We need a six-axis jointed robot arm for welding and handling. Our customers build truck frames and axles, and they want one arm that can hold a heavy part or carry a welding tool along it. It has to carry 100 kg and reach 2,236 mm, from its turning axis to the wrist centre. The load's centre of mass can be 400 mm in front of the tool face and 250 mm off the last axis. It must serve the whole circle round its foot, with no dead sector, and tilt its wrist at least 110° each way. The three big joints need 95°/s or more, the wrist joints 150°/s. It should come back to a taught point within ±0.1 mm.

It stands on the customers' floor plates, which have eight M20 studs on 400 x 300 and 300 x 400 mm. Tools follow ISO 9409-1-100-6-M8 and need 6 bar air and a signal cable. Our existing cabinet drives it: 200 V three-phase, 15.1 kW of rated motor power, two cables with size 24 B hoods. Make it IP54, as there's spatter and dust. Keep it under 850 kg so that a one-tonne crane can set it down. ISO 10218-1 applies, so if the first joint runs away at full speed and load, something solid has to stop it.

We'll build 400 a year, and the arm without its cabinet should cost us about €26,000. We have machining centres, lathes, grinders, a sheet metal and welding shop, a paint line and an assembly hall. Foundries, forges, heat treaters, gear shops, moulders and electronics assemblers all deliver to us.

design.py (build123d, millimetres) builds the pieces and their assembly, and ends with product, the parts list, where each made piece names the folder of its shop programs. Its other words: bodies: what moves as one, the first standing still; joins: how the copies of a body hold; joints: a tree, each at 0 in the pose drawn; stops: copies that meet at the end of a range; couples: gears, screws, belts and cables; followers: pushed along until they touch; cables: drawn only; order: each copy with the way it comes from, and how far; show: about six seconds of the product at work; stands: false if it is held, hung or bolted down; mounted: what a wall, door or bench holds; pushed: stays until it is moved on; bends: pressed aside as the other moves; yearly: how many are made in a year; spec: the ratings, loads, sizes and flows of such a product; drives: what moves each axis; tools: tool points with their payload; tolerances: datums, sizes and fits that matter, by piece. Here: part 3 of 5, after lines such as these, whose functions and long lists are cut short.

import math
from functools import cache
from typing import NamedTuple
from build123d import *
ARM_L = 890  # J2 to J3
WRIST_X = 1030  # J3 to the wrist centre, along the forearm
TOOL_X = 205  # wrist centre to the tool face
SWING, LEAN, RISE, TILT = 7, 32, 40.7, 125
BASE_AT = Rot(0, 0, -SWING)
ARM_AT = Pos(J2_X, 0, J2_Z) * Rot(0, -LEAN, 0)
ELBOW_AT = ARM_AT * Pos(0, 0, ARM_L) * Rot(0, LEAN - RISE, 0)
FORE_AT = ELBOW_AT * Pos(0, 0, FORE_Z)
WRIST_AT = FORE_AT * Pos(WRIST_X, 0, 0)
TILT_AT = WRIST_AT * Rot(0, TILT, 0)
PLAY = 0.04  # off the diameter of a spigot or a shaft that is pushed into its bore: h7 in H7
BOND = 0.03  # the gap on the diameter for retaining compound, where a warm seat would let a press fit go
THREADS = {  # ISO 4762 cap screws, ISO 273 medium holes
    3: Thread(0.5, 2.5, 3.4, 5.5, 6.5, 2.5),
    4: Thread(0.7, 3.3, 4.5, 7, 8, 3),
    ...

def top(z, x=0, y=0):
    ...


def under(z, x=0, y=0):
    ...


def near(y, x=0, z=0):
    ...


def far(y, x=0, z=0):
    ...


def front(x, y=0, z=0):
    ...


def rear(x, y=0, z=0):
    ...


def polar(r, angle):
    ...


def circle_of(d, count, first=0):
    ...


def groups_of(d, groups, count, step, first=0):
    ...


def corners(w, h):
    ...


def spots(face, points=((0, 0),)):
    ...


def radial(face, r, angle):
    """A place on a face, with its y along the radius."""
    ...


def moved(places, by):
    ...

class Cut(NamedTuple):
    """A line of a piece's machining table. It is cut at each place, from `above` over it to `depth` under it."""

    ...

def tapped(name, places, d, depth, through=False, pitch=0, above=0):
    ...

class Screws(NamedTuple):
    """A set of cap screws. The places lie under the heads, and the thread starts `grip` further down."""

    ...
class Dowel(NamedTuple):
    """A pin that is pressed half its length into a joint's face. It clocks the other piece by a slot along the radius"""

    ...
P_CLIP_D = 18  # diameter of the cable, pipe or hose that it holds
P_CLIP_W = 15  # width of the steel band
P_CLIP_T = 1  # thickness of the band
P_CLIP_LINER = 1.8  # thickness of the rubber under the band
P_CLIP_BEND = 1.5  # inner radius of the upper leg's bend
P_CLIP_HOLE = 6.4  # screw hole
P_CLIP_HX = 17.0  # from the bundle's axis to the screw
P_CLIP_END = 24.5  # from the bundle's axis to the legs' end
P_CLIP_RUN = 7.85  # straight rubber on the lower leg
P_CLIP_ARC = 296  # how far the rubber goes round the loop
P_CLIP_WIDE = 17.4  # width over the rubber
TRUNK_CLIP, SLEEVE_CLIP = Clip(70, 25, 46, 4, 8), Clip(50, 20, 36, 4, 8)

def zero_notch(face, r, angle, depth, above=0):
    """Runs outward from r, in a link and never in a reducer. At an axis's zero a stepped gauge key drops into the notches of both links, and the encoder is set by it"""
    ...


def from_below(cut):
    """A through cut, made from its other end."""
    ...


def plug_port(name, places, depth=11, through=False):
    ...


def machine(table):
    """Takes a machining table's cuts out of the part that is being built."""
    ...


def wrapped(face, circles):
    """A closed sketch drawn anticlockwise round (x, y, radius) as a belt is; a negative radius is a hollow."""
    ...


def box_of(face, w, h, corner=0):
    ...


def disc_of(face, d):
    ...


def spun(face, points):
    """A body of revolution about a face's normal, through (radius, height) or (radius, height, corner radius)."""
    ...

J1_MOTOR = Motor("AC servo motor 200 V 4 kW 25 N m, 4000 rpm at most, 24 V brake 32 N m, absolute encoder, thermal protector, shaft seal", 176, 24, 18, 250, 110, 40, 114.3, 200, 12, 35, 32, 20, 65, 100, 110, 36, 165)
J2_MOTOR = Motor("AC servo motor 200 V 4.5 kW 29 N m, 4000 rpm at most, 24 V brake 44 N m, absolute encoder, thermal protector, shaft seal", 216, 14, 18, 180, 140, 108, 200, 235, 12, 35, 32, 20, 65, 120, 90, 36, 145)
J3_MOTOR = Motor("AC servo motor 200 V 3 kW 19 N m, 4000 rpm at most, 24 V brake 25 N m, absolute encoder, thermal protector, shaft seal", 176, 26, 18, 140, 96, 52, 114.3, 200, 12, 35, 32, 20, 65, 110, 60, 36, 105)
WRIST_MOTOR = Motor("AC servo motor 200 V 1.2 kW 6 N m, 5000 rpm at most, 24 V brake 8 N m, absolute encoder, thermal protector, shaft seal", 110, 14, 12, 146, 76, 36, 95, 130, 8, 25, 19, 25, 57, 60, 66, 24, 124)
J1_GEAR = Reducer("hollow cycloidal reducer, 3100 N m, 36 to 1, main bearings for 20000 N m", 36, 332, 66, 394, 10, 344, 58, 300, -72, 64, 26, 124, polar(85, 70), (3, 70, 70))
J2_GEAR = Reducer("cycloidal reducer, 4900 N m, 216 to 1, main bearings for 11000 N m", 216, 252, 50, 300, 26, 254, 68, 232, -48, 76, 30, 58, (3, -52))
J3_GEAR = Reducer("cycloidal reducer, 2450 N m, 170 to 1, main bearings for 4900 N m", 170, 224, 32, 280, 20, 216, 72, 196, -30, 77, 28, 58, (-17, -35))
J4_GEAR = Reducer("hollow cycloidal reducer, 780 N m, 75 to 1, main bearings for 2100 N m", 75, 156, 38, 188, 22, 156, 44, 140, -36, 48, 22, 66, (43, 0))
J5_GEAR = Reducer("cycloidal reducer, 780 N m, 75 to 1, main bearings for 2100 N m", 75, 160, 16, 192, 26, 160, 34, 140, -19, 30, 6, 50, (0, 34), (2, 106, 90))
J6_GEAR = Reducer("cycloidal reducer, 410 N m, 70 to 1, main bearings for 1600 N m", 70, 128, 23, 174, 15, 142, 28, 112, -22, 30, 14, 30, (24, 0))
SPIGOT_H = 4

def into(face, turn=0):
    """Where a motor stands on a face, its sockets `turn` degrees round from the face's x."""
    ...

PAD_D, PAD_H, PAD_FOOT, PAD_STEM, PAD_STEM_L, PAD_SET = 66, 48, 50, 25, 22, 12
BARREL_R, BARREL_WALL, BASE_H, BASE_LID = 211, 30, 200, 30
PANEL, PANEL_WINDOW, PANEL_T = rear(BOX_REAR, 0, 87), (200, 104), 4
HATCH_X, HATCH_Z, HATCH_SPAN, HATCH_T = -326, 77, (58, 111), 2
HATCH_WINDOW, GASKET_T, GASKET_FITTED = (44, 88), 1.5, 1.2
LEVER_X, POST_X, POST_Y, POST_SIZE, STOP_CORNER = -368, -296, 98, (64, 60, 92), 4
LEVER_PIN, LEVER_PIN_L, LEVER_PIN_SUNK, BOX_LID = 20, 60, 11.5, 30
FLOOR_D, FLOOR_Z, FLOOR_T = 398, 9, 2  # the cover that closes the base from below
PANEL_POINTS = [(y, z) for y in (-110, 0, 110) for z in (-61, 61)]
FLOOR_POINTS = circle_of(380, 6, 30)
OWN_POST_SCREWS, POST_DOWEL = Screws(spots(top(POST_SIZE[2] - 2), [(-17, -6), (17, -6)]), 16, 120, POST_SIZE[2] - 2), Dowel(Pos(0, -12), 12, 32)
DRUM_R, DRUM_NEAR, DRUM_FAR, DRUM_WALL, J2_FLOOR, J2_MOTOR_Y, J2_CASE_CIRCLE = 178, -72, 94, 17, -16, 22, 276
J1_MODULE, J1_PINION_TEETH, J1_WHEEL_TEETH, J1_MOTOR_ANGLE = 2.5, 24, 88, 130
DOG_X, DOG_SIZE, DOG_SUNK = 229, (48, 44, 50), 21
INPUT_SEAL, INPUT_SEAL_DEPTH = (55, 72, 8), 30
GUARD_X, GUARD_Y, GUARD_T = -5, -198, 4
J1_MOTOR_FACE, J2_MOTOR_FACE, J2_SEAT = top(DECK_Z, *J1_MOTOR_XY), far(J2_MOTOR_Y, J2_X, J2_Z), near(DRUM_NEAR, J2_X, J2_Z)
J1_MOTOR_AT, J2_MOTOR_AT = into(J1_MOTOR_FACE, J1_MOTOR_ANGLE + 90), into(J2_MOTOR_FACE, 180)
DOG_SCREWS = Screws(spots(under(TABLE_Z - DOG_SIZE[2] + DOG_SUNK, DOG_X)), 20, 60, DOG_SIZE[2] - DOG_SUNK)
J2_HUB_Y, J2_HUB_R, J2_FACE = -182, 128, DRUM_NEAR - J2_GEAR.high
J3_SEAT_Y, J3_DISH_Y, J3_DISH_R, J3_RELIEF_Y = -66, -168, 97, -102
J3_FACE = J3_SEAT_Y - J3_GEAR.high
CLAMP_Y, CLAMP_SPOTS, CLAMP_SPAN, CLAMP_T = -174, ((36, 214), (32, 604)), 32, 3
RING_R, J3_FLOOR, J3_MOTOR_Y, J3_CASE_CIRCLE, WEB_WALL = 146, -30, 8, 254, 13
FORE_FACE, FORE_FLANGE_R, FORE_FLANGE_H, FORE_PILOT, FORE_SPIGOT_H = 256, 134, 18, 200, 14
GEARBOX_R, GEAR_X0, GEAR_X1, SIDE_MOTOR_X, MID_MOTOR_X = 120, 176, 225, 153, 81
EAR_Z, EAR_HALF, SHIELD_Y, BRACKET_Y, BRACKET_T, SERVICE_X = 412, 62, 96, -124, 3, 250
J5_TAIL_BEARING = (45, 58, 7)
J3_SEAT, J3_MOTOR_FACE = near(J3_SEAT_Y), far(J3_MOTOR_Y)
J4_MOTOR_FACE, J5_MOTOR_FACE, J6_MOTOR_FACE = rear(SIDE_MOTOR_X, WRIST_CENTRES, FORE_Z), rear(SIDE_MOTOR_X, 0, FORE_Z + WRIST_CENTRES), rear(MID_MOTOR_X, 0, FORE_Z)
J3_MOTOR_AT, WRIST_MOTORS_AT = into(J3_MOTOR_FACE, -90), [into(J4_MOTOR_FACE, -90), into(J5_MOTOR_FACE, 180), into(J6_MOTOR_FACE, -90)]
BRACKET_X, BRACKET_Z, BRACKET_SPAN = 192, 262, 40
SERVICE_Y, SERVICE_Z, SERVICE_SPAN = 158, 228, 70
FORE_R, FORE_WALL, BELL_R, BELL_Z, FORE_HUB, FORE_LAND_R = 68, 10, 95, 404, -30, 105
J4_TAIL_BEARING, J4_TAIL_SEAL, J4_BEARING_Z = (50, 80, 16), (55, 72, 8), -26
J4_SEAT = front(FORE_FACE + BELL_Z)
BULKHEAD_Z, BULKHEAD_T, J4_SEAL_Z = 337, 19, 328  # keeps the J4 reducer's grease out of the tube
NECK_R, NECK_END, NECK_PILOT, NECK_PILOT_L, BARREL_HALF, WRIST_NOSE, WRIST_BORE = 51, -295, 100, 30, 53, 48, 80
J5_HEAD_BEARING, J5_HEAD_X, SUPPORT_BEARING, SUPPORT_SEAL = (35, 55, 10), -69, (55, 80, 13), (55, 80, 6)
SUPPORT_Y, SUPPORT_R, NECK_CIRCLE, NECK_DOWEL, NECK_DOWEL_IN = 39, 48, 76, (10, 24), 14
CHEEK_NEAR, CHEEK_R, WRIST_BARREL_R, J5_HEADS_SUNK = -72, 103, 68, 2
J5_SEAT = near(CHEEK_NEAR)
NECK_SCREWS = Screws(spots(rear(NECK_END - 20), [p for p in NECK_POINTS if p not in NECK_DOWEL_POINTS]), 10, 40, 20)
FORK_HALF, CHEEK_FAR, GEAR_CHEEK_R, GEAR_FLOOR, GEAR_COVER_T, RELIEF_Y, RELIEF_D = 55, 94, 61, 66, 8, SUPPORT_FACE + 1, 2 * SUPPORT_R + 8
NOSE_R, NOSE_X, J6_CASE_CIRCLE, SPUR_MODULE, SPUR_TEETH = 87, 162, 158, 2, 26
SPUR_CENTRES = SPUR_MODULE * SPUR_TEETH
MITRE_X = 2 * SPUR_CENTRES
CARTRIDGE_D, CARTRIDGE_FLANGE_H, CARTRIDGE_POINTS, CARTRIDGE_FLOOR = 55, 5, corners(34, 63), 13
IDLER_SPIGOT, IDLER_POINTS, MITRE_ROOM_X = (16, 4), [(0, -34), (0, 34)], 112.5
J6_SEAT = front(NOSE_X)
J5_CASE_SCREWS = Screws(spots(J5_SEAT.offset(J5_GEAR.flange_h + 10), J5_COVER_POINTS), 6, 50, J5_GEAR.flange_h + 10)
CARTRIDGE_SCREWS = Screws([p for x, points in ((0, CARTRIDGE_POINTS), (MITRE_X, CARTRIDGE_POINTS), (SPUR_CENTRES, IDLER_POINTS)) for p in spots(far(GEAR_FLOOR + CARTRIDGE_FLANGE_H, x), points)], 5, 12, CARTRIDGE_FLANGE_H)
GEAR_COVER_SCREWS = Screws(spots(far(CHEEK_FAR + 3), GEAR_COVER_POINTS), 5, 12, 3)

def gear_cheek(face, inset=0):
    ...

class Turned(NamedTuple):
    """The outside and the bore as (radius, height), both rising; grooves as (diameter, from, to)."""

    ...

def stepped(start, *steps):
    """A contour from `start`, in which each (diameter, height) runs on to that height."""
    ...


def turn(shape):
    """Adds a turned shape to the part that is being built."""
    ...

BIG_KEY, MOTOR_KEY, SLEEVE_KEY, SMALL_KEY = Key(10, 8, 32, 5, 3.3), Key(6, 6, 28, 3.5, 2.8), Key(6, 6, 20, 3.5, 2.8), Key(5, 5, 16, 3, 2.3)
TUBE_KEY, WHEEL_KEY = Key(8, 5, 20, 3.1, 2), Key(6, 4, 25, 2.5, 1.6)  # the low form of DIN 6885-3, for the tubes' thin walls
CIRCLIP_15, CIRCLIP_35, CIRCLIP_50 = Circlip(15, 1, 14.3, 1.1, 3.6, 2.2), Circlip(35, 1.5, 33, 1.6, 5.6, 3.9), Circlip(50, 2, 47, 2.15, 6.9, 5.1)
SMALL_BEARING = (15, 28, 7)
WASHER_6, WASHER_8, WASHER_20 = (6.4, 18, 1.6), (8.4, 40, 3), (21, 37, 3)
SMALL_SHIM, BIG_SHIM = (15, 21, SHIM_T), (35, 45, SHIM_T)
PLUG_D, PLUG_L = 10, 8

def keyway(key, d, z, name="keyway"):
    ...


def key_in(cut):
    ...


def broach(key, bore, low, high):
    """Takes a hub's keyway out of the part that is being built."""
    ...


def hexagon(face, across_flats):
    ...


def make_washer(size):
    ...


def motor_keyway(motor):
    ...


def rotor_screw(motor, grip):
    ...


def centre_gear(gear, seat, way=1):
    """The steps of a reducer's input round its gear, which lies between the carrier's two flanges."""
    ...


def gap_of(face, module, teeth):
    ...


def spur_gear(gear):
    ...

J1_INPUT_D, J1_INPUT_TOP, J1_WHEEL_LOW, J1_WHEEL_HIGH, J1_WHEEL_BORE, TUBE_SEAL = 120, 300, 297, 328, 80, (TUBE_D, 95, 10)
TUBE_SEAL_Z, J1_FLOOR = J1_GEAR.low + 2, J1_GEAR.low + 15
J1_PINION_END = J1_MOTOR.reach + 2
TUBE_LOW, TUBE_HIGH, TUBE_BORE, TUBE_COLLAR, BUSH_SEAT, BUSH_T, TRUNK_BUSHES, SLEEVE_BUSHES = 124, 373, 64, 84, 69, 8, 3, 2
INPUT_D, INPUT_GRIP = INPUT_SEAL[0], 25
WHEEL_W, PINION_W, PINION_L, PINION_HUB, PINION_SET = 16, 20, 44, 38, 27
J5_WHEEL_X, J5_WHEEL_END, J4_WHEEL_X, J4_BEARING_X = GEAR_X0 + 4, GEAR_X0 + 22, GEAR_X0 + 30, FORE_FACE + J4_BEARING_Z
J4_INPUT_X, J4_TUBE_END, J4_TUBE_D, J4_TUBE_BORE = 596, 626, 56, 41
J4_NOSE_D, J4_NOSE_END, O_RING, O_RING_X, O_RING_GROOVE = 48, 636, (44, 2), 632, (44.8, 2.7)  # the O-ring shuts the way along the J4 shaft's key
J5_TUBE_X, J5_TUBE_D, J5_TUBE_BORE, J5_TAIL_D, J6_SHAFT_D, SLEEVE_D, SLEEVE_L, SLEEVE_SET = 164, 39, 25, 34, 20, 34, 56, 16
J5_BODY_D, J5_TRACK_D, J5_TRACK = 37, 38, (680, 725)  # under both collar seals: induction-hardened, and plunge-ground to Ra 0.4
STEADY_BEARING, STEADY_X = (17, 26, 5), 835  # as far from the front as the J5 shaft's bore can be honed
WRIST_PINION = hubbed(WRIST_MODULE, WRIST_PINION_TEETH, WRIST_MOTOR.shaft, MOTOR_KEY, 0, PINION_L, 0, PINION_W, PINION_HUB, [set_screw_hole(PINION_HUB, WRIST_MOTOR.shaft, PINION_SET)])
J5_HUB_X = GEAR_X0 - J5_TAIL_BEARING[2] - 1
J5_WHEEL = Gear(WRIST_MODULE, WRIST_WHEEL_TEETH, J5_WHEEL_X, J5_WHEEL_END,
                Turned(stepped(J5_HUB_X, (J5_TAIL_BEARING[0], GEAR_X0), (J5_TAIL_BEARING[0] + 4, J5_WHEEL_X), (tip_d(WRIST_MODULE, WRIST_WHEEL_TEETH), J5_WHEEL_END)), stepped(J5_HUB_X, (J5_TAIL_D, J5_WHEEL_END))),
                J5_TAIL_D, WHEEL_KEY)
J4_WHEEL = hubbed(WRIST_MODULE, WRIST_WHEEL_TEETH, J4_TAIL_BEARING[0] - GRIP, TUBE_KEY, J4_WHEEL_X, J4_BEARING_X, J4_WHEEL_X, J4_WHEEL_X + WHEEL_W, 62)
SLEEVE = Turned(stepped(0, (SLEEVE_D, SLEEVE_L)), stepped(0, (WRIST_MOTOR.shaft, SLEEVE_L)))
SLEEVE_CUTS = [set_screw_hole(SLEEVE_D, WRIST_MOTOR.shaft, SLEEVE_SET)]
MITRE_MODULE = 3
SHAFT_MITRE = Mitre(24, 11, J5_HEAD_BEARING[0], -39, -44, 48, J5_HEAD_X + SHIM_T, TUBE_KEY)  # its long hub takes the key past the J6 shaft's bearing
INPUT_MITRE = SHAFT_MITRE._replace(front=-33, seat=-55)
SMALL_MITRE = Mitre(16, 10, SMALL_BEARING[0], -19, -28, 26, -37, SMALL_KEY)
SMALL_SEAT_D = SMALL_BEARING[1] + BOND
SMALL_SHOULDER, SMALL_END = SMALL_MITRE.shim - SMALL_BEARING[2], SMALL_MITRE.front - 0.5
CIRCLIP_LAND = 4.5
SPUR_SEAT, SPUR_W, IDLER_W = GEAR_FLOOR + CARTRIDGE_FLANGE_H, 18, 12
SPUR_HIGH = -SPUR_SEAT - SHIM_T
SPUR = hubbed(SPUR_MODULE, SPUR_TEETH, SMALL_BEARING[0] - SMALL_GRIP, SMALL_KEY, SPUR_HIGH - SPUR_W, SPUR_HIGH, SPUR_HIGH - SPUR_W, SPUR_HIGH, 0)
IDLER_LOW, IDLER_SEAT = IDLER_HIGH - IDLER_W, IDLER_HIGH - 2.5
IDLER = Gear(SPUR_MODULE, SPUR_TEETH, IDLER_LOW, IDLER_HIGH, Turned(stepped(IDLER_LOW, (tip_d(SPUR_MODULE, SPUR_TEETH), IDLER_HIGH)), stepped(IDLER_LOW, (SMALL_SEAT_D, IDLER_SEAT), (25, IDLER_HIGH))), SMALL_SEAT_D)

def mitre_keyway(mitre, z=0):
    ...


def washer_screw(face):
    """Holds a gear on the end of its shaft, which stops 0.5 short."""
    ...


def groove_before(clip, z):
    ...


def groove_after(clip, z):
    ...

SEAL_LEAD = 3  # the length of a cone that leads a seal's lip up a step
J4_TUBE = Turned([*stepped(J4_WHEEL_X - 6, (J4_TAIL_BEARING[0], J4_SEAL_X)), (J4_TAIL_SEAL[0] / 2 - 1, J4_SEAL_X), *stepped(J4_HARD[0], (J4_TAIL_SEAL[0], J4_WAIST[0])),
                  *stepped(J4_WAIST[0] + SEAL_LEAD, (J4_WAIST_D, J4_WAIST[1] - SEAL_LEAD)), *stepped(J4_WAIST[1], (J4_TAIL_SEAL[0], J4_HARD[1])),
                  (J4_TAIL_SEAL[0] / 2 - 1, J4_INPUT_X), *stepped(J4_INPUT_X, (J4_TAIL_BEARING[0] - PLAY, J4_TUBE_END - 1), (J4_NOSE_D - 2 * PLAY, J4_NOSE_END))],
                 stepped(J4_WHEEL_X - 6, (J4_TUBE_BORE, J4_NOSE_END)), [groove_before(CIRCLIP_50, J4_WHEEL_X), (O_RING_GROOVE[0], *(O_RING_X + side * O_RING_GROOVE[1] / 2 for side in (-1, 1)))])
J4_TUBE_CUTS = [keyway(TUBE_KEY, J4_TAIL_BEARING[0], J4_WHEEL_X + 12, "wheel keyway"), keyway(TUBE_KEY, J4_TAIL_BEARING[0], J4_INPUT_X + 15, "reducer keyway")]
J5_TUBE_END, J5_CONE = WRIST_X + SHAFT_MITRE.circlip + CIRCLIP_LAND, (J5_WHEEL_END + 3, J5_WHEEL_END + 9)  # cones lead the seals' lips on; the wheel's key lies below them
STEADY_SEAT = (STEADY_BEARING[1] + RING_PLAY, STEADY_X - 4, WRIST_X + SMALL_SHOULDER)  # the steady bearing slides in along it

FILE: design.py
J5_TUBE = Turned([(J5_TAIL_D / 2 - 1, J5_TUBE_X), *stepped(J5_TUBE_X + SEAL_LEAD, (J5_TAIL_D - PLAY / 2, J5_CONE[0])),
                  *stepped(J5_CONE[1], (J5_BODY_D, J5_TRACK[0] - SEAL_LEAD)), *stepped(J5_TRACK[0], (J5_TRACK_D, J5_TRACK[1])),
                  *stepped(J5_TRACK[1] + SEAL_LEAD, (J5_TUBE_D, WRIST_X + J5_HEAD_X - J5_HEAD_BEARING[2]), (SHAFT_MITRE.shaft, J5_TUBE_END))],
                 stepped(J5_TUBE_X, (J5_TUBE_BORE, STEADY_SEAT[1]), STEADY_SEAT[::2], (SMALL_SEAT_D, J5_TUBE_END)), [groove_after(CIRCLIP_35, WRIST_X + SHAFT_MITRE.circlip)])
J5_TUBE_CUTS = [keyway(WHEEL_KEY, J5_TAIL_D, (J5_HUB_X + J5_WHEEL_END) / 2, "wheel keyway"), mitre_keyway(SHAFT_MITRE, WRIST_X)]
J6_SHAFT_X = MID_MOTOR_X + WRIST_MOTOR.reach + 1
# With its steady bearing the J6 shaft would whirl at 6000 rpm. It turns at 2975 at most, where a bow grows by a third; the bar is bought straight to 0.5 a metre, and has 2.5 of room.
J6_NECK_D, J6_NECK_END = STEADY_BEARING[0] - PLAY, WRIST_X + SMALL_SHOULDER
J6_SHAFT = Turned([*stepped(J6_SHAFT_X, (WRIST_MOTOR.shaft - PLAY, J6_SHAFT_X + 26), (J6_SHAFT_D, STEADY_X), (STEADY_BEARING[0], STEADY_X + STEADY_BEARING[2] + 2), (J6_NECK_D, J6_NECK_END - 0.2)),
                   (J6_NECK_D / 2 - 0.2, J6_NECK_END), *stepped(J6_NECK_END, (SMALL_MITRE.shaft, WRIST_X + SMALL_END))])
J6_SHAFT_SCREW, MITRE_SCREW = washer_screw(top(WRIST_X + SMALL_END)), washer_screw(top(SMALL_END))
J6_SHAFT_CUTS = [keyway(SLEEVE_KEY, WRIST_MOTOR.shaft, J6_SHAFT_X + 12, "sleeve keyway"), mitre_keyway(SMALL_MITRE, WRIST_X)]
CROSS_SHAFT = Turned(stepped(SPUR.low - 2.6, (SMALL_BEARING[0], SMALL_BEARING[2] - SPUR_SEAT), (18, SMALL_SHOULDER), (SMALL_BEARING[0], SMALL_END)), grooves=[groove_before(CIRCLIP_15, SPUR.low)])
CROSS_SHAFT_CUTS = [keyway(SMALL_KEY, SMALL_BEARING[0], SPUR.low + SPUR_W / 2, "spur keyway"), mitre_keyway(SMALL_MITRE)]
IDLER_PIN_SCREW = washer_screw(under(IDLER_SEAT - SMALL_BEARING[2] + 0.5))
IDLER_FLANGE, IDLER_FLATS = 80, 40
IDLER_PIN = Turned(stepped(IDLER_SEAT - SMALL_BEARING[2] + 0.5, (SMALL_BEARING[0], IDLER_SEAT), (19, -SPUR_SEAT), (IDLER_FLANGE, -GEAR_FLOOR), (IDLER_SPIGOT[0] - PLAY / 2, IDLER_SPIGOT[1] - 0.5 - GEAR_FLOOR)))
CARTRIDGE_FLANGE, CARTRIDGE_FLATS = 84, 60
CARTRIDGE = Turned(stepped(-SPUR_SEAT, (CARTRIDGE_FLANGE, -GEAR_FLOOR), (CARTRIDGE_D - PLAY / 2, SMALL_MITRE.shim)),
                   stepped(-SPUR_SEAT, (SMALL_SEAT_D, SMALL_BEARING[2] - SPUR_SEAT + 0.2), (24, SMALL_SHOULDER), (SMALL_SEAT_D, SMALL_MITRE.shim)))


def flange_cuts(flange, flats, points):
    """Two flats and the screw holes, of a flange on the gear room's floor."""
    cut = (flange - flats) / 2 + 10
    return [
        Cut("flats", "pocket", spots(under(-SPUR_SEAT), [(way * (flats + cut) / 2, 0) for way in (1, -1)]), cut, CARTRIDGE_FLANGE_H + 0.5, length=flange + 6, corner=6),
        CARTRIDGE_SCREWS._replace(places=spots(under(-SPUR_SEAT), points)).holes("screw holes"),
    ]


CARTRIDGE_CUTS, IDLER_PIN_CUTS = flange_cuts(CARTRIDGE_FLANGE, CARTRIDGE_FLATS, CARTRIDGE_POINTS), flange_cuts(IDLER_FLANGE, IDLER_FLATS, IDLER_POINTS)


def mitre_toe(mitre):
    """The teeth's size at their inner end, as a part of that at the outer."""
    return 1 - mitre.face / (MITRE_MODULE * mitre.teeth / math.sqrt(2))


def mitre_blank(mitre):
    pitch, rise = MITRE_MODULE * mitre.teeth / 2, MITRE_MODULE / math.sqrt(2)
    heel = (pitch + rise, rise - pitch)
    toe = tuple(mitre_toe(mitre) * size for size in heel)
    dish = max(mitre.front, toe[1] - 5)
    rim = toe[0] - toe[1] + dish
    bore = [*stepped(mitre.seat, (mitre.bore, mitre.front)), (rim, mitre.front), (rim, dish), toe]
    return Turned([*stepped(mitre.seat, (mitre.hub, mitre.back)), (2 * pitch + mitre.back, mitre.back), heel, toe], bore)


def mitre_section(mitre, size):
    """The plane in which a gap of that size has the form of a spur gear's."""
    return Plane((0, 0, -MITRE_MODULE * mitre.teeth * size), (1, 0, 1), (1, 0, -1))


def mitre_gear(mitre):
    with BuildPart() as gap:
        loft([gap_of(mitre_section(mitre, size), MITRE_MODULE * size, mitre.teeth * math.sqrt(2)) for size in (mitre_toe(mitre) - 0.04, 1.05)], ruled=True)
    with BuildPart() as piece:
        turn(mitre_blank(mitre))
        with PolarLocations(0, mitre.teeth, 180 / mitre.teeth):
            add(gap.part, mode=Mode.SUBTRACT)
        broach(mitre.key, mitre.bore, mitre.seat, mitre.front)
    return piece.part


def shaft(shape, *tables):
    with BuildPart() as piece:
        turn(shape)
        for table in tables:
            machine(table)
    return piece.part


def make_wrist_pinion():
    return spur_gear(WRIST_PINION)


def make_j4_wheel():
    return spur_gear(J4_WHEEL)


def make_j5_wheel():
    return spur_gear(J5_WHEEL)


def make_cheek_gear():
    return spur_gear(SPUR)


def make_idler_gear():
    return spur_gear(IDLER)


def make_j5_shaft_mitre():
    return mitre_gear(SHAFT_MITRE)


def make_j5_input_mitre():
    return mitre_gear(INPUT_MITRE)


def make_j6_mitre_gear():
    return mitre_gear(SMALL_MITRE)


def make_j4_shaft():
    return shaft(J4_TUBE, J4_TUBE_CUTS)


def make_j5_shaft():
    return shaft(J5_TUBE, J5_TUBE_CUTS)


def make_j6_shaft():
    return shaft(J6_SHAFT, J6_SHAFT_CUTS, [J6_SHAFT_SCREW.threads("end thread")])


def make_cross_shaft():
    return shaft(CROSS_SHAFT, CROSS_SHAFT_CUTS, [MITRE_SCREW.threads("end thread")])


def make_idler_pin():
    return shaft(IDLER_PIN, IDLER_PIN_CUTS, [IDLER_PIN_SCREW.threads("end thread")])


def make_bearing_cartridge():
    return shaft(CARTRIDGE, CARTRIDGE_CUTS)


def make_coupling_sleeve():
    with BuildPart() as sleeve:
        turn(SLEEVE)
        broach(MOTOR_KEY, WRIST_MOTOR.shaft, 0, SLEEVE_L)
        machine(SLEEVE_CUTS)
    return sleeve.part


def make_j4_input():
    """Its front holds the seal that keeps the reducer's grease and the elbow gearbox's apart."""
    bore = stepped(J4_INPUT_X, (J4_TAIL_BEARING[0], J4_TUBE_END)) + stepped(J4_TUBE_END + SEAL_LEAD, (J4_NOSE_D, J4_NOSE_END + 1), (J4_TUBE_BORE, J4_INPUT_END - COLLAR_SEAL[2]), (COLLAR_SEAL[1], J4_INPUT_END))
    with BuildPart() as piece:
        turn(Turned(stepped(J4_INPUT_X, *centre_gear(J4_GEAR, FORE_FACE + BELL_Z), (J4_GEAR.bore - 0.1, J4_INPUT_END)), bore))
        broach(TUBE_KEY, J4_TAIL_BEARING[0], J4_INPUT_X, J4_TUBE_END)
    return piece.part


def make_j5_input():
    """The grease from the cover's port goes into its tail, and out through a cross hole."""
    tail, face, end = CHEEK_NEAR - COVER_FLOOR - TAIL_BEARING[2] + 0.2, CHEEK_NEAR - J5_GEAR.high, INPUT_MITRE.circlip + CIRCLIP_LAND
    body = stepped(tail, (TAIL_BEARING[0] - PLAY, face), *centre_gear(J5_GEAR, CHEEK_NEAR, -1), (J5_GEAR.bore - 0.1, INPUT_MITRE.shim), (INPUT_MITRE.shaft, end))
    cross_hole = Cut("cross hole", "sink", spots(far(TAIL_BEARING[0] / 2, 0, face - 2.3)), 4, TAIL_BEARING[0] + 1, 1)
    return shaft(Turned(body, stepped(tail, (PLUG_D + 3, face + 2), (0, end)), [groove_after(CIRCLIP_35, INPUT_MITRE.circlip)]), [mitre_keyway(INPUT_MITRE), cross_hole])


def make_j6_input():
    body = stepped(MITRE_X - NOSE_X - J6_GEAR.high + 8, *centre_gear(J6_GEAR, MITRE_X - NOSE_X, -1), (J6_GEAR.bore - 0.1, SMALL_MITRE.shim), (SMALL_MITRE.shaft, SMALL_END))
    return shaft(Turned(body), [mitre_keyway(SMALL_MITRE), MITRE_SCREW.threads("end thread")])


# ---- Wrist collar, covers and tool flange
COLLAR_X, COLLAR_D, COLLAR_PILOT, COLLAR_SEAL = FORE_FACE + BELL_Z + J4_GEAR.high, 148, 100, (J5_TRACK_D, 52, 7)
NECK_X = WRIST_X + NECK_END
COLLAR_END, COLLAR_SEAL_X, J4_INPUT_END = NECK_X + NECK_PILOT_L, COLLAR_X - 2, COLLAR_X - 12
COLLAR = Turned(stepped(COLLAR_X - SPIGOT_H + 0.5, (COLLAR_PILOT - PLAY, COLLAR_X), (COLLAR_D, COLLAR_END - 3)) + [(COLLAR_D / 2 - 3, COLLAR_END)],
                stepped(COLLAR_X - SPIGOT_H + 0.5, (COLLAR_SEAL[1], COLLAR_SEAL_X + COLLAR_SEAL[2]), (J5_TRACK_D + 4, NECK_X), (NECK_PILOT, COLLAR_END)))
COLLAR_SCREWS = Screws(spots(top(COLLAR_END - 8), groups_of(124, 6, 3, 15, 30)), 8, 65, COLLAR_END - 8 - COLLAR_X)
COLLAR_NECK_SCREWS = NECK_SCREWS.seen_from(front(-WRIST_X).location)
J4_DOWEL = Dowel(radial(under(COLLAR_X), 62, 0), 8, 20)
NECK_DOWEL_SLOTS = Cut("dowel slots", "keyway", [radial(top(NECK_X), NECK_CIRCLE / 2, a) for a in (0, 180)], NECK_DOWEL[0], NECK_DOWEL[1] - NECK_DOWEL_IN + 2, length=NECK_DOWEL[0] + 4)  # the pilot centres, the dowels only drive
COLLAR_CUTS = [COLLAR_SCREWS.sinks("output counterbores", 8), COLLAR_SCREWS.holes("output holes"), COLLAR_NECK_SCREWS.sinks("neck counterbores", 11), COLLAR_NECK_SCREWS.holes("neck holes"),
               NECK_DOWEL_SLOTS, J4_DOWEL.hole("J4 dowel hole"), zero_notch(under(COLLAR_X), COLLAR_D / 2 - 3, 0, 10)]
COVER_RIM, COVER_TOP, COVER_FLAT, COVER_FLOOR = J5_GEAR.flange_h + 11, J5_GEAR.flange_h + 19, 164, J5_GEAR.nose_h + 0.5
TAIL_BEARING = (20, 32, 4)
J5_COVER = Turned(stepped(J5_GEAR.flange_h, (J5_GEAR.flange, COVER_RIM)) + [(COVER_FLAT / 2, COVER_TOP)], stepped(J5_GEAR.flange_h, (J5_GEAR.nose, COVER_FLOOR), (TAIL_BEARING[1] + BOND, COVER_FLOOR + TAIL_BEARING[2]), (0, COVER_TOP)))
J5_COVER_SCREWS = J5_CASE_SCREWS.seen_from(J5_SEAT.location)
J5_COVER_CUTS = [
    Cut("track for the screw heads", "spigot", spots(under(COVER_FLOOR)), 130, 5, core=86),
    J5_COVER_SCREWS.sinks("counterbores", 9),
    from_below(J5_COVER_SCREWS._replace(grip=10).holes("screw holes")),
    plug_port("grease port", spots(top(COVER_TOP)), COVER_TOP - COVER_FLOOR - TAIL_BEARING[2], True),
]
GEAR_COVER_PLUGS = spots(far(CHEEK_FAR + GEAR_COVER_T), [(-20, 30), (120, -30)])
GEAR_COVER_CUTS = [GEAR_COVER_SCREWS.sinks("counterbores", GEAR_COVER_T - 3), GEAR_COVER_SCREWS.holes("screw holes"), plug_port("grease ports", GEAR_COVER_PLUGS, GEAR_COVER_T, True)]
WINDOW_CAP_W, WINDOW_CAP_D = 8, WRIST_BORE + 1  # the rubber is drawn free

# ISO 9409-1-100-6-M8: circle 100, six M8, pilot 63 H7, pin 8 H7
FLANGE_X, FLANGE_D, FLANGE_NOSE, FLANGE_SPIGOT, ISO_CIRCLE, ISO_PILOT, ISO_PIN = NOSE_X + J6_GEAR.high, 135, 125, 56, 100, 63, 8
TOOL_FLANGE = Turned(stepped(FLANGE_X - 3, (FLANGE_SPIGOT - PLAY, FLANGE_X), (FLANGE_D, TOOL_X - 6), (FLANGE_NOSE, TOOL_X)), stepped(FLANGE_X - 3, (0, TOOL_X - 6), (ISO_PILOT, TOOL_X)))
FLANGE_SINK = 8.5
FLANGE_SCREWS = Screws(spots(top(TOOL_X - FLANGE_SINK), circle_of(82, 12, 15)), 8, 16, TOOL_X - FLANGE_SINK - FLANGE_X)
J6_DOWEL = Dowel(radial(under(FLANGE_X), 48, 180), 6, 16)
FLANGE_PLUG = top(TOOL_X - 6).location  # J6's grease leaves here

FLANGE_CUTS = [
    FLANGE_SCREWS.sinks("counterbores", FLANGE_SINK),
    FLANGE_SCREWS.holes("screw holes"),
    tapped("tool threads", spots(top(TOOL_X), circle_of(ISO_CIRCLE, 6, 30)), 8, TOOL_X - FLANGE_X, through=True),
    Cut("pin hole", "ream", spots(top(TOOL_X, ISO_CIRCLE / 2)), ISO_PIN, TOOL_X - FLANGE_X + 1),
    plug_port("grease port", [FLANGE_PLUG], TOOL_X - FLANGE_X - 3, True),
    J6_DOWEL.hole("J6 dowel hole"),
    zero_notch(under(FLANGE_X), FLANGE_D / 2 - 3, 0, 8),
]


def make_wrist_collar():
    return shaft(COLLAR, COLLAR_CUTS)


def make_j5_cover():
    return shaft(J5_COVER, J5_COVER_CUTS)


def make_tool_flange():
    return shaft(TOOL_FLANGE, FLANGE_CUTS)


def gear_cover_outline():
    return gear_cheek(near(CHEEK_FAR), 1)


def make_gear_cover():
    with BuildPart() as cover:
        extrude(gear_cover_outline(), amount=-GEAR_COVER_T)
        chamfer(cover.faces().sort_by(Axis.Y)[-1].edges(), 1)
        machine(GEAR_COVER_CUTS)
    return cover.part


def make_window_cap():
    with BuildPart() as cap:
        turn(Turned(stepped(-WINDOW_CAP_W, (WINDOW_CAP_D, 0)), stepped(-WINDOW_CAP_W, (WRIST_BORE - 5, -2), (0, 0))))
    return cap.part


STUD_D, STUD_L, ANCHOR_NUT_H, ANCHOR_NUT_THREAD = 20, 50, 27, 21


def make_anchor_stud():
    with BuildPart() as stud:
        turn(Turned(stepped(0, (STUD_D, STUD_L))))
    return stud.part


def make_anchor_nut():
    head, key = THREADS[STUD_D].head / 2, THREADS[STUD_D].key
    with BuildPart() as nut:
        add(spun(top(0), [(STUD_D / 2, 0), (head, 0), (head, ANCHOR_NUT_H - 2), (head - 2, ANCHOR_NUT_H), (0, ANCHOR_NUT_H), (0, ANCHOR_NUT_THREAD), (STUD_D / 2, ANCHOR_NUT_THREAD)]))
        extrude(hexagon(top(ANCHOR_NUT_H), key), amount=ANCHOR_NUT_THREAD - ANCHOR_NUT_H, mode=Mode.SUBTRACT)
    return nut.part


# ---- Stops
# Near 180 degrees the dog takes the lever by its knob, and swings it until its belly meets a buffer: a urethane sleeve round a soft steel cup.
# Stretched out with 100 kg at 140 degrees a second, the arm brings 3.3 kJ. The cup folds by 17 at up to 175 kN, which with the sleeve and friction takes that within 10 degrees of J1.
LEVER_H, LEVER_BODY_H, LEVER_TAIL, BELLY_X, BELLY_R, HOLLOW_X, LEVER_HOLLOW = 78, 52, 26, 56, 35, 115, 24
FINGER_L, FINGER_R, KNOB_D, LEVER_HEAD = 152, 15, 28, (30, 14)
CUP_D, CUP_WALL, CUP_L, CUP_FLOOR, BUFFER_D, BUFFER_L, BUFFER_GRIP, BUFFER_Z, BUFFER_SUNK = 40, 3.5, 39, 4, 54, 41, 1.2, 29, 22
CUP_FACE = POST_Y - POST_SIZE[1] / 2 + BUFFER_SUNK - CUP_L
LEVER_SWING = round(math.degrees(math.asin((CUP_FACE - BELLY_R) / BELLY_X)), 2)  # up to the cup's rim
LEVER_CUTS = [
    Cut("room for the dog", "pocket", spots(top(LEVER_BODY_H, 43)), 166, above=LEVER_H - LEVER_BODY_H + 2, length=2 * BELLY_R + 12, corner=11),
    Cut("knob", "spigot", spots(top(LEVER_H, FINGER_L)), KNOB_D + 48, LEVER_H - LEVER_BODY_H, core=KNOB_D),
    Cut("pivot counterbore", "sink", spots(top(LEVER_PIN_L - LEVER_PIN_SUNK - 0.5)), LEVER_HEAD[0] + 2, above=4),
    Cut("pivot bore", "ream", spots(top(LEVER_PIN_L - LEVER_PIN_SUNK - 0.5)), LEVER_PIN, LEVER_PIN_L - LEVER_PIN_SUNK + 0.5),
]
BUFFER_SEAT = far(POST_SIZE[1] / 2 - BUFFER_SUNK, 0, BUFFER_Z)
CUP = Turned(stepped(0, (CUP_D, CUP_L)), stepped(0, (0, CUP_FLOOR), (CUP_D - 2 * CUP_WALL, CUP_L)))
CUP_CUTS = [Cut("screw hole", "drill", spots(under(0)), THREADS[8].clear, CUP_FLOOR + 2)]
CUP_SCREW = Screws(spots(BUFFER_SEAT.offset(CUP_FLOOR)), 8, 16, CUP_FLOOR)
POST_CUTS = [
    OWN_POST_SCREWS.sinks("spot faces", 2),
    OWN_POST_SCREWS.holes("screw holes"),
    Cut("dowel hole", "ream", [POST_DOWEL.place * Rot(180, 0, 0)], POST_DOWEL.d, POST_DOWEL.length / 2 + 1),
    Cut("room for the buffer and the lever", "pocket", spots(BUFFER_SEAT, [(0, 6)]), POST_SIZE[0] + 24, above=BUFFER_SUNK, length=2 * BUFFER_Z + 14, corner=9),
    CUP_SCREW.threads("cup thread"),
]
OWN_DOG_SCREWS = DOG_SCREWS._replace(places=spots(top(DOG_SCREWS.grip)))
DOG_CUTS = [cut._replace(kind="pocket") for cut in (OWN_DOG_SCREWS.sinks("counterbore", DOG_SUNK), OWN_DOG_SCREWS.holes("screw hole"))]


def lever_outline():
    belly, side = (BELLY_X, 0, BELLY_R), FINGER_R + LEVER_HOLLOW
    return wrapped(top(0), [(0, 0, LEVER_TAIL), belly, (HOLLOW_X, -side, -LEVER_HOLLOW), (FINGER_L, 0, FINGER_R), (HOLLOW_X, side, -LEVER_HOLLOW), belly])


def prism(outline, height, table):
    with BuildPart() as piece:
        extrude(outline, amount=height)
        machine(table)
    return piece.part


def make_stop_lever():
    return prism(lever_outline(), LEVER_H, LEVER_CUTS)


def make_stop_post():
    return prism(box_of(top(0), *POST_SIZE[:2], STOP_CORNER), POST_SIZE[2], POST_CUTS)


def make_stop_dog():
    return prism(box_of(top(0), *DOG_SIZE[:2], STOP_CORNER), DOG_SIZE[2], DOG_CUTS)


def make_lever_screw():
    with BuildPart() as screw:
        turn(Turned(stepped(-22, (16, 0), (LEVER_PIN - PLAY, LEVER_PIN_L), (LEVER_HEAD[0], LEVER_PIN_L + LEVER_HEAD[1]))))
        extrude(hexagon(top(LEVER_PIN_L + LEVER_HEAD[1]), 10), amount=-8, mode=Mode.SUBTRACT)
    return screw.part


def make_crush_cup():
    return shaft(CUP, CUP_CUTS)


def make_j1_buffer():
    """Drawn free; it is stretched over the cup."""
    return make_washer((CUP_D - BUFFER_GRIP, BUFFER_D, BUFFER_L))


def make_stop_pad():
    with BuildPart() as pad:
        add(spun(top(0), [(0, 7), (PAD_D / 2, 7, 2), (PAD_D / 2, PAD_H, 4), (0, PAD_H)]))
    return pad.part


def make_pad_foot():
    with BuildPart() as foot:
        turn(Turned(stepped(-PAD_STEM_L, (PAD_STEM - 0.1, 0), (PAD_FOOT - 1, 7))))
    return foot.part


# ---- Sheet pieces: the first leg lies on z = 0 and runs along +x
class Sheet(NamedTuple):
    """Straight lengths and the bends between them; holes as (leg, along, across, d), windows as (leg, along, across, length, width)."""

    thick: float
    width: float
    legs: list
    bends: list = []
    holes: list = []
    windows: list = []
    corner: float = 5

    def bend_axis(self, k):
        return Axis((self.legs[k], 0, 2 * self.thick if self.bends[k] > 0 else -self.thick), (0, -1, 0))

    def leg_at(self, leg):
        """Where a leg begins; the bends' inner radius is one thickness."""
        at = Location()
        for k in range(leg):
            pivot = self.bend_axis(k).position
            at = at * Pos(pivot) * Rot(0, -self.bends[k], 0) * Pos(0, 0, -pivot.Z)
        return at

    def on_top(self, hole):
        return self.leg_at(hole[0]) * Pos(hole[1], hole[2], self.thick)


WINDOW_CORNER = 3


def sheet_piece(sheet):
    with BuildPart() as piece:
        for k, length in enumerate(sheet.legs):
            face = Plane(sheet.leg_at(k))
            with BuildSketch(face) as leg:
                Rectangle(length, sheet.width, align=(Align.MIN, Align.CENTER))
                ends = leg.vertices().group_by(Axis.X)
                if free := list(ends[0]) * (k == 0) + list(ends[-1]) * (k == len(sheet.bends)):
                    fillet(free, sheet.corner)
                for _, x, y, d in (hole for hole in sheet.holes if hole[0] == k):
                    with Locations((x, y)):
                        Circle(d / 2, mode=Mode.SUBTRACT)
                for _, x, y, w, h in (window for window in sheet.windows if window[0] == k):
                    with Locations((x, y)):
                        RectangleRounded(w, h, WINDOW_CORNER, mode=Mode.SUBTRACT)
            extrude(amount=sheet.thick)
            if k < len(sheet.bends):
                edge = box_of(Plane(face.location * front(length, 0, sheet.thick / 2).location), sheet.width, sheet.thick)
                axis = sheet.bend_axis(k).located(face.location)
                revolve(edge, axis if sheet.bends[k] > 0 else axis.reverse(), abs(sheet.bends[k]))
    return piece.part


def centred(length, points, d):
    return [(0, length / 2 + x, y, d) for x, y in points]


# Sockets of size 24 B: cut-out 112 x 35, four M4 on 130 x 32, and 57 over the pins for the hoods' locking levers
PANEL_SIZE, SOCKET_SPOTS, SOCKET_CUT, SOCKET_SPAN, SOCKET_FLANGE = (244, 146), [(-29, -32), (-29, 32)], (112, 35), (130, 32), (140, 43, 5)
SOCKET_PIN_D, SOCKET_PIN_SPAN, SOCKET_PIN_Z, SOCKET_OVER_PINS = 6, 90, 19, 57
AIR_SPOT, EARTH_SPOT, AIR_D, TOOL_SOCKET_D = (58, -25), (86, -25), 14, 16
RELIEF_SPOT, RELIEF_SPAN = (50, 26), 24  # the bracket that takes the harness's pull and twist off the sockets
RELIEF_POINTS = [(RELIEF_SPOT[0], RELIEF_SPOT[1] + way * RELIEF_SPAN / 2) for way in (1, -1)]
RELIEF_BRACKET = Sheet(4, 46, [24, 166], [90], [(0, 11, way * RELIEF_SPAN / 2, THREADS[8].clear) for way in (1, -1)] + [(1, 150, -13, THREADS[8].clear)])
SOCKET_POINTS = [(x + u, y + v) for x, y in SOCKET_SPOTS for u, v in corners(*SOCKET_SPAN)]
SOCKET_SCREWS = Screws(spots(top(PANEL_T + SOCKET_FLANGE[2], PANEL_SIZE[0] / 2), SOCKET_POINTS), 4, 10, SOCKET_FLANGE[2])
CONNECTOR_PLATE = Sheet(PANEL_T, PANEL_SIZE[1], [PANEL_SIZE[0]],
                        holes=centred(PANEL_SIZE[0], PANEL_POINTS, THREADS[6].clear) + centred(PANEL_SIZE[0], [*RELIEF_POINTS, EARTH_SPOT], THREADS[8].clear) + centred(PANEL_SIZE[0], [AIR_SPOT], AIR_D + 0.5),
                        windows=[(0, PANEL_SIZE[0] / 2 + x, y, *SOCKET_CUT) for x, y in SOCKET_SPOTS])
CONNECTOR_PLATE_CUTS = [SOCKET_SCREWS.threads("socket threads", through=PANEL_T)]
HATCH_SIZE, BOARD_SIZE, BOARD_T, BOARD_CORNER, BOARD_POINTS, STANDOFF = (76, 129), (38, 82), 1.6, 6, corners(27, 71), (4.2, 8)
SIDE_COVER = Sheet(HATCH_T, HATCH_SIZE[1], [HATCH_SIZE[0]], holes=centred(HATCH_SIZE[0], corners(*HATCH_SPAN), THREADS[6].clear), corner=3)
BATTERY_COVER = SIDE_COVER._replace(holes=SIDE_COVER.holes + centred(HATCH_SIZE[0], BOARD_POINTS, STANDOFF[0]))
HATCH_GASKET = SIDE_COVER._replace(thick=GASKET_T, windows=[(0, HATCH_SIZE[0] / 2, 0, *HATCH_WINDOW)])  # drawn free
BOARD_HOLE, BOARD_PLUG, CELL_X, CELL_PEGS, CELL_PEG_D = 3.2, (11, 0), -7, [(6, 23.2), (-6, -23.2)], 2.6
BOARD_SCREWS = Screws(spots(top(BOARD_T), BOARD_POINTS), 3, 6, BOARD_T)

CLAMP_PLATE = Sheet(CLAMP_T, CLAMP_SPAN + 26, [76], holes=[(0, 60, way * CLAMP_SPAN / 2, THREADS[8].clear) for way in (1, -1)])
GUARD = Sheet(GUARD_T, 84, [30, 44], [35], [(0, 14, way * 28, THREADS[8].clear) for way in (1, -1)] + [(1, 24, -12, 16)])
BRACKET_SHIFT = 14
HARNESS_BRACKET = Sheet(BRACKET_T, 86, [36, 19, 58], [45, -45], [(0, 16, BRACKET_SHIFT + way * BRACKET_SPAN / 2, THREADS[8].clear) for way in (1, -1)] + [(0, 27, -29, THREADS[6].clear), (2, 34, BRACKET_SHIFT + 10, THREADS[8].clear)])
SERVICE_BRACKET = Sheet(BRACKET_T, 138, [72], [], [(0, 14, way * SERVICE_SPAN / 2 + 14, THREADS[8].clear) for way in (1, -1)] + [(0, 50, 2, AIR_D + 0.5), (0, 50, 32, TOOL_SOCKET_D + 0.5)])


def make_connector_plate():
    with BuildPart() as plate:
        add(sheet_piece(CONNECTOR_PLATE))
        machine(CONNECTOR_PLATE_CUTS)
    return plate.part


def make_floor_cover():
    with BuildPart() as cover:
        extrude(disc_of(top(0), FLOOR_D), amount=FLOOR_T)
        with Locations(*FLOOR_POINTS):
            Hole(THREADS[6].clear / 2)
    return cover.part


def make_side_cover():
    return sheet_piece(SIDE_COVER)


def make_battery_cover():
    return sheet_piece(BATTERY_COVER)


def make_hatch_gasket():
    return sheet_piece(HATCH_GASKET)


def make_clamp_plate():
    return sheet_piece(CLAMP_PLATE)


def make_harness_guard():
    return sheet_piece(GUARD)


def make_harness_bracket():
    return sheet_piece(HARNESS_BRACKET)


def make_service_bracket():
    return sheet_piece(SERVICE_BRACKET)


def make_relief_bracket():
    return sheet_piece(RELIEF_BRACKET)


# The leads as they lie in the base's clip and the J1 tube: diameter, and radius and angle of the place
BUNDLE = {
    "J1 power": (14, 11.5, 255), "J2 power": (14, 11.5, 15), "J3 power": (12, 11.5, 135), "J4 power": (8, 25, 60), "J5 power": (8, 25, 300), "J6 power": (8, 25, 120),
    "J1 encoder": (6, 25, 240), "J2 encoder": (6, 25, 0), "J3 encoder": (6, 25, 150), "J4 encoder": (6, 25, 90), "J5 encoder": (6, 25, 330), "J6 encoder": (6, 25, 30),
    "tool": (7, 25, 210), "air": (8, 25, 180), "earth": (6, 25, 270),
}
# Those that go on in the sleeve lie in the same order round the J3 power lead.
SLEEVE_RING = ["J6 encoder", "J4 power", "J4 encoder", "J6 power", "J3 encoder", "air", "tool", "earth", "J5 power", "J5 encoder"]
SLEEVED = {"J3 power": (BUNDLE["J3 power"][0], 0, BUNDLE["J3 power"][2])} | {name: (BUNDLE[name][0], 18, 360 * (k + 0.5) / len(SLEEVE_RING)) for k, name in enumerate(SLEEVE_RING)}
BUSH_D, SLEEVE_BUSH_D, BUSH_SLIT = BUSH_SEAT + 2, SLEEVE_CLIP.bore + 1.5, 0.15
BUSH_HOLES, SLEEVE_BUSH_HOLES = ([(*polar(r, angle + 90), d) for d, r, angle in leads.values()] for leads in (BUNDLE, SLEEVED))


def slit_angle(x, y):
    return math.degrees(math.atan2(y, x)) if x or y else 0


def slit_bush(outside, holes):
    """Each lead goes into its hole by a slit from the rim. The bush is drawn free; its clip or tube squeezes it, and so grips every lead."""
    with BuildPart() as bush:
        with BuildSketch():
            Circle(outside / 2)
            for x, y, d in holes:
                with Locations((x, y)):
                    Circle(d / 2, mode=Mode.SUBTRACT)
                    Rectangle(outside / 2, BUSH_SLIT, slit_angle(x, y), (Align.MIN, Align.CENTER), Mode.SUBTRACT)
        extrude(amount=BUSH_T)
    return bush.part


def make_harness_bush():
    return slit_bush(BUSH_D, BUSH_HOLES)


def make_sleeve_bush():
    return slit_bush(SLEEVE_BUSH_D, SLEEVE_BUSH_HOLES)


def make_battery_board():
    with BuildPart() as board:
        extrude(box_of(top(0), *BOARD_SIZE, BOARD_CORNER), amount=BOARD_T)
        with Locations(*BOARD_POINTS):
            Hole(BOARD_HOLE / 2)
        with Locations(*((CELL_X + x, y) for x, y in CELL_PEGS)):
            Hole(CELL_PEG_D / 2)
    return board.part


def make_cable_socket():
    with BuildPart() as socket:
        extrude(box_of(top(0), *SOCKET_FLANGE[:2], 4), amount=SOCKET_FLANGE[2])
        extrude(box_of(top(0), SOCKET_CUT[0] + 7, SOCKET_FLANGE[1], 4), amount=28)
        extrude(box_of(top(0), SOCKET_CUT[0] - 2, SOCKET_CUT[1] - 1, 4), amount=-14)
        for side in (1, -1):
            extrude(disc_of(near(0, side * SOCKET_PIN_SPAN / 2, SOCKET_PIN_Z), SOCKET_PIN_D), amount=SOCKET_OVER_PINS / 2, both=True)
        extrude(box_of(top(28), SOCKET_CUT[0] - 2, SOCKET_CUT[1] - 1, 3), amount=-16, mode=Mode.SUBTRACT)
        with Locations(*corners(*SOCKET_SPAN)):
            Hole(THREADS[4].clear / 2)
    return socket.part


def make_bulkhead(d, bore):
    """A fitting that goes through a plate from +z, and takes a nut behind."""
    with BuildPart() as fitting:
        turn(Turned(stepped(-18, (d, 16)), stepped(-18, (bore, 16))))
        extrude(hexagon(top(0), d + 4), amount=5)
        Hole(bore / 2)
    return fitting.part


def make_clip(size):
    r = size.bore / 2
    with BuildPart() as clip:
        with BuildSketch(near(0)):
            with Locations((-size.reach, r + size.band)):
                Circle(r + size.band)
            with Locations((-size.reach, 0)):
                Rectangle(size.reach + size.screw + 2, size.legs, align=Align.MIN)
            with Locations((-size.reach, r + size.band)):
                Circle(r, mode=Mode.SUBTRACT)
        extrude(amount=size.width / 2, both=True)
        Hole(THREADS[size.screw].clear / 2)
    return clip.part


def make_p_clip_band():
    r, b = P_CLIP_D / 2 + P_CLIP_LINER + P_CLIP_T / 2, P_CLIP_BEND + P_CLIP_T / 2  # to the middle of the band: the loop, the upper leg's bend
    zl, zu = r + P_CLIP_T / 2, 1.5 * P_CLIP_T + 0.2
    fall = math.asin((zl - zu - b) / (r + b))
    xb = (r + b) * math.cos(fall)
    deg = math.degrees(fall)
    with BuildPart() as band:
        with BuildLine(Plane.XZ) as path:
            Line((P_CLIP_END, P_CLIP_T / 2), (0, P_CLIP_T / 2))
            CenterArc((0, zl), r, -90, -270 - deg)
            CenterArc((xb, zu + b), b, 180 - deg, 90 + deg)
            Line((xb, zu), (P_CLIP_END, zu))
        with BuildSketch(Plane(origin=(P_CLIP_END, 0, P_CLIP_T / 2), x_dir=(0, 1, 0), z_dir=(-1, 0, 0))):
            Rectangle(P_CLIP_W, P_CLIP_T)
        sweep(path=path.line)
        with Locations((P_CLIP_HX, 0)):
            Cylinder(P_CLIP_HOLE / 2, 10, mode=Mode.SUBTRACT)
        fillet(band.edges().filter_by(Axis.Z).group_by(Axis.X)[-1], 0.4 * P_CLIP_W)  # the legs' rounded ends
    return band.part


def make_p_clip_liner():
    r = P_CLIP_D / 2 + P_CLIP_LINER  # the band's inside
    zl = r + P_CLIP_T
    with BuildPart() as liner:
        with BuildSketch(Plane.YZ) as channel:  # a channel that grips the band's edges
            with Locations((0, (P_CLIP_T + P_CLIP_LINER - 0.8) / 2)):
                Rectangle(P_CLIP_WIDE, P_CLIP_T + P_CLIP_LINER + 0.8)
            with Locations((0, P_CLIP_T / 2)):
                Rectangle(P_CLIP_W + 0.1, P_CLIP_T + 0.1, mode=Mode.SUBTRACT)
            with Locations((0, -0.5)):
                Rectangle(P_CLIP_W - 4, 1.2, mode=Mode.SUBTRACT)
        extrude(amount=P_CLIP_RUN)
        revolve(channel.sketch, axis=Axis((0, 0, zl), (0, 1, 0)), revolution_arc=P_CLIP_ARC)
        split(bisect_by=Plane.XY)  # the screw presses the lips flat on the face below
    return liner.part


# ---- Where everything stands
def meshing(angle, teeth):
    """The turn of a gear that lies on +x from a like one."""
    return 180 + 180 / teeth - angle


def mitre_at(face, angle=0):
    """A mitre gear's frame, looking along a face's normal to where the axes cross."""
    return face.location * Rot(0, 0, angle)


FLIP = Rot(180, 0, 0)
SHAFTS_AT = FORE_AT * front(0).location
AXIS_AT = {  # each reducer's seat, as its case and as its carrier stand
    "J1": (BASE_AT * top(BASE_H).location, top(BASE_H).location),
    "J2": (J2_SEAT.location, ARM_AT * near(DRUM_NEAR).location),
    "J3": (ELBOW_AT * J3_SEAT.location, ARM_AT * near(J3_SEAT_Y, 0, ARM_L).location),
    "J4": (FORE_AT * J4_SEAT.location,) * 2,
    "J5": (TILT_AT * J5_SEAT.location, WRIST_AT * J5_SEAT.location),
    "J6": (TILT_AT * J6_SEAT.location,) * 2,
}
GEARS = dict(zip(AXIS_AT, (J1_GEAR, J2_GEAR, J3_GEAR, J4_GEAR, J5_GEAR, J6_GEAR)))
MOTORS = {"J1": J1_MOTOR, "J2": J2_MOTOR, "J3": J3_MOTOR, "Wrist": WRIST_MOTOR}
CASES_AT = {"J1": [J1_MOTOR_AT], "J2": [J2_MOTOR_AT], "J3": [ELBOW_AT * J3_MOTOR_AT], "Wrist": moved(WRIST_MOTORS_AT, ELBOW_AT)}
J1_WHEEL_AT, J1_ROTOR_AT = Rot(0, 0, J1_MOTOR_ANGLE), into(J1_MOTOR_FACE, J1_MOTOR_ANGLE + 180 / J1_PINION_TEETH)
ROTORS_AT = {**CASES_AT, "J1": [J1_ROTOR_AT], "Wrist": [ELBOW_AT * into(face) for face in (J4_MOTOR_FACE, J5_MOTOR_FACE, J6_MOTOR_FACE)]}
J4_ROTOR_AT, J5_ROTOR_AT, J6_ROTOR_AT = ROTORS_AT["Wrist"]
PINIONS_AT = [J4_ROTOR_AT * Pos(0, 0, WRIST_MOTOR.shoulder + PINION_L) * FLIP, J5_ROTOR_AT * Pos(0, 0, WRIST_MOTOR.shoulder)]
SLEEVE_AT = J6_ROTOR_AT * Pos(0, 0, WRIST_MOTOR.shoulder)
J1_END_SCREW, INPUT_SCREW = rotor_screw(J1_MOTOR, J1_PINION_END - J1_MOTOR.reach + WASHER_8[2]), rotor_screw(J2_MOTOR, INPUT_GRIP)
INPUT_LENGTH = {"J2": J2_MOTOR_Y - J2_FACE - J2_MOTOR.shoulder - 10, "J3": J3_MOTOR_Y - J3_FACE - J3_MOTOR.shoulder - 10}

CROSS_TURN = TILT - 180 / SMALL_MITRE.teeth  # of both cross shafts in the tilting body
APEX_AT = WRIST_AT * mitre_at(front(0))
J5_INPUT_AT = WRIST_AT * mitre_at(far(0), 180 / INPUT_MITRE.teeth)
CARTRIDGES_AT = [TILT_AT * near(0, x).location for x in (0, MITRE_X)]
CROSS_AT = [place * Rot(0, 0, CROSS_TURN) for place in CARTRIDGES_AT]
IDLER_PIN_AT = TILT_AT * near(0, SPUR_CENTRES).location
IDLER_AT = IDLER_PIN_AT * Rot(0, 0, meshing(CROSS_TURN, SPUR_TEETH))
J6_INPUT_AT = TILT_AT * mitre_at(rear(MITRE_X), 180 / SMALL_MITRE.teeth - CROSS_TURN)
SMALL_MITRES_AT = [APEX_AT, *CROSS_AT, J6_INPUT_AT]
TOOL_AT = TILT_AT * front(0).location

BEARINGS = {  # size, places
    "J4 shaft bearing": (J4_TAIL_BEARING, [SHAFTS_AT * Pos(0, 0, J4_BEARING_X)]),
    "J5 tail bearing": (J5_TAIL_BEARING, [SHAFTS_AT * Pos(0, 0, GEAR_X0 - J5_TAIL_BEARING[2])]),
    "J5 head bearing": (J5_HEAD_BEARING, [APEX_AT * Pos(0, 0, J5_HEAD_X - J5_HEAD_BEARING[2])]),
    "Support bearing": (SUPPORT_BEARING, [WRIST_AT * far(SUPPORT_Y).location]),
    "Steady bearing": (STEADY_BEARING, [SHAFTS_AT * Pos(0, 0, STEADY_X)]),
    "J6 shaft bearing": (SMALL_BEARING, [APEX_AT * Pos(0, 0, SMALL_SHOULDER)]),
    "Small bearing": (SMALL_BEARING, [*(place * Pos(0, 0, z) for place in CROSS_AT for z in (SMALL_SHOULDER, -SPUR_SEAT)), IDLER_AT * Pos(0, 0, IDLER_SEAT - SMALL_BEARING[2])]),
}
SEALS = {
    "Input seal": (INPUT_SEAL, [CASES_AT[axis][0] * Pos(0, 0, INPUT_SEAL_DEPTH - INPUT_SEAL[2]) for axis in ("J2", "J3")]
                   + [SHAFTS_AT * Pos(0, 0, FORE_FACE) * FLIP, SHAFTS_AT * Pos(0, 0, FORE_FACE + J4_SEAL_Z)]),
    "Tube seal": (TUBE_SEAL, [Pos(0, 0, BASE_H + TUBE_SEAL_Z)]),
    "Collar seal": (COLLAR_SEAL, [SHAFTS_AT * Pos(0, 0, COLLAR_SEAL_X + COLLAR_SEAL[2]) * FLIP, SHAFTS_AT * Pos(0, 0, J4_INPUT_END - COLLAR_SEAL[2])]),  # both lips look at the J4 reducer's grease
    "Support seal": (SUPPORT_SEAL, [WRIST_AT * near(SUPPORT_Y + SUPPORT_BEARING[2] + SUPPORT_SEAL[2]).location]),
}
KEYS = {
    "Main motor key": (BIG_KEY, [ROTORS_AT[axis][0] * key_in(motor_keyway(MOTORS[axis])) for axis in ("J1", "J2", "J3")]),
    "Wrist motor key": (MOTOR_KEY, [place * key_in(motor_keyway(WRIST_MOTOR)) for place in ROTORS_AT["Wrist"]]),
    "Sleeve key": (SLEEVE_KEY, [SHAFTS_AT * key_in(J6_SHAFT_CUTS[0])]),
    "Wheel key": (WHEEL_KEY, [SHAFTS_AT * key_in(J5_TUBE_CUTS[0])]),
    "Tube key": (TUBE_KEY, [SHAFTS_AT * key_in(cut) for cut in (*J4_TUBE_CUTS, J5_TUBE_CUTS[1])] + [J5_INPUT_AT * key_in(mitre_keyway(INPUT_MITRE))]),
    "Gear key": (SMALL_KEY, [SHAFTS_AT * key_in(J6_SHAFT_CUTS[1]), *(place * key_in(cut) for place in CROSS_AT for cut in CROSS_SHAFT_CUTS), J6_INPUT_AT * key_in(mitre_keyway(SMALL_MITRE))]),
}
SHIMS = {
    "J5 shim": (BIG_SHIM, [APEX_AT * Pos(0, 0, SHAFT_MITRE.shim), J5_INPUT_AT * Pos(0, 0, INPUT_MITRE.shim), APEX_AT * Pos(0, 0, SHAFT_MITRE.front), J5_INPUT_AT * Pos(0, 0, INPUT_MITRE.front)]),
    "J6 shim": (SMALL_SHIM, [place * Pos(0, 0, SMALL_MITRE.shim) for place in SMALL_MITRES_AT] + [place * Pos(0, 0, SPUR_HIGH) for place in CROSS_AT]),
}
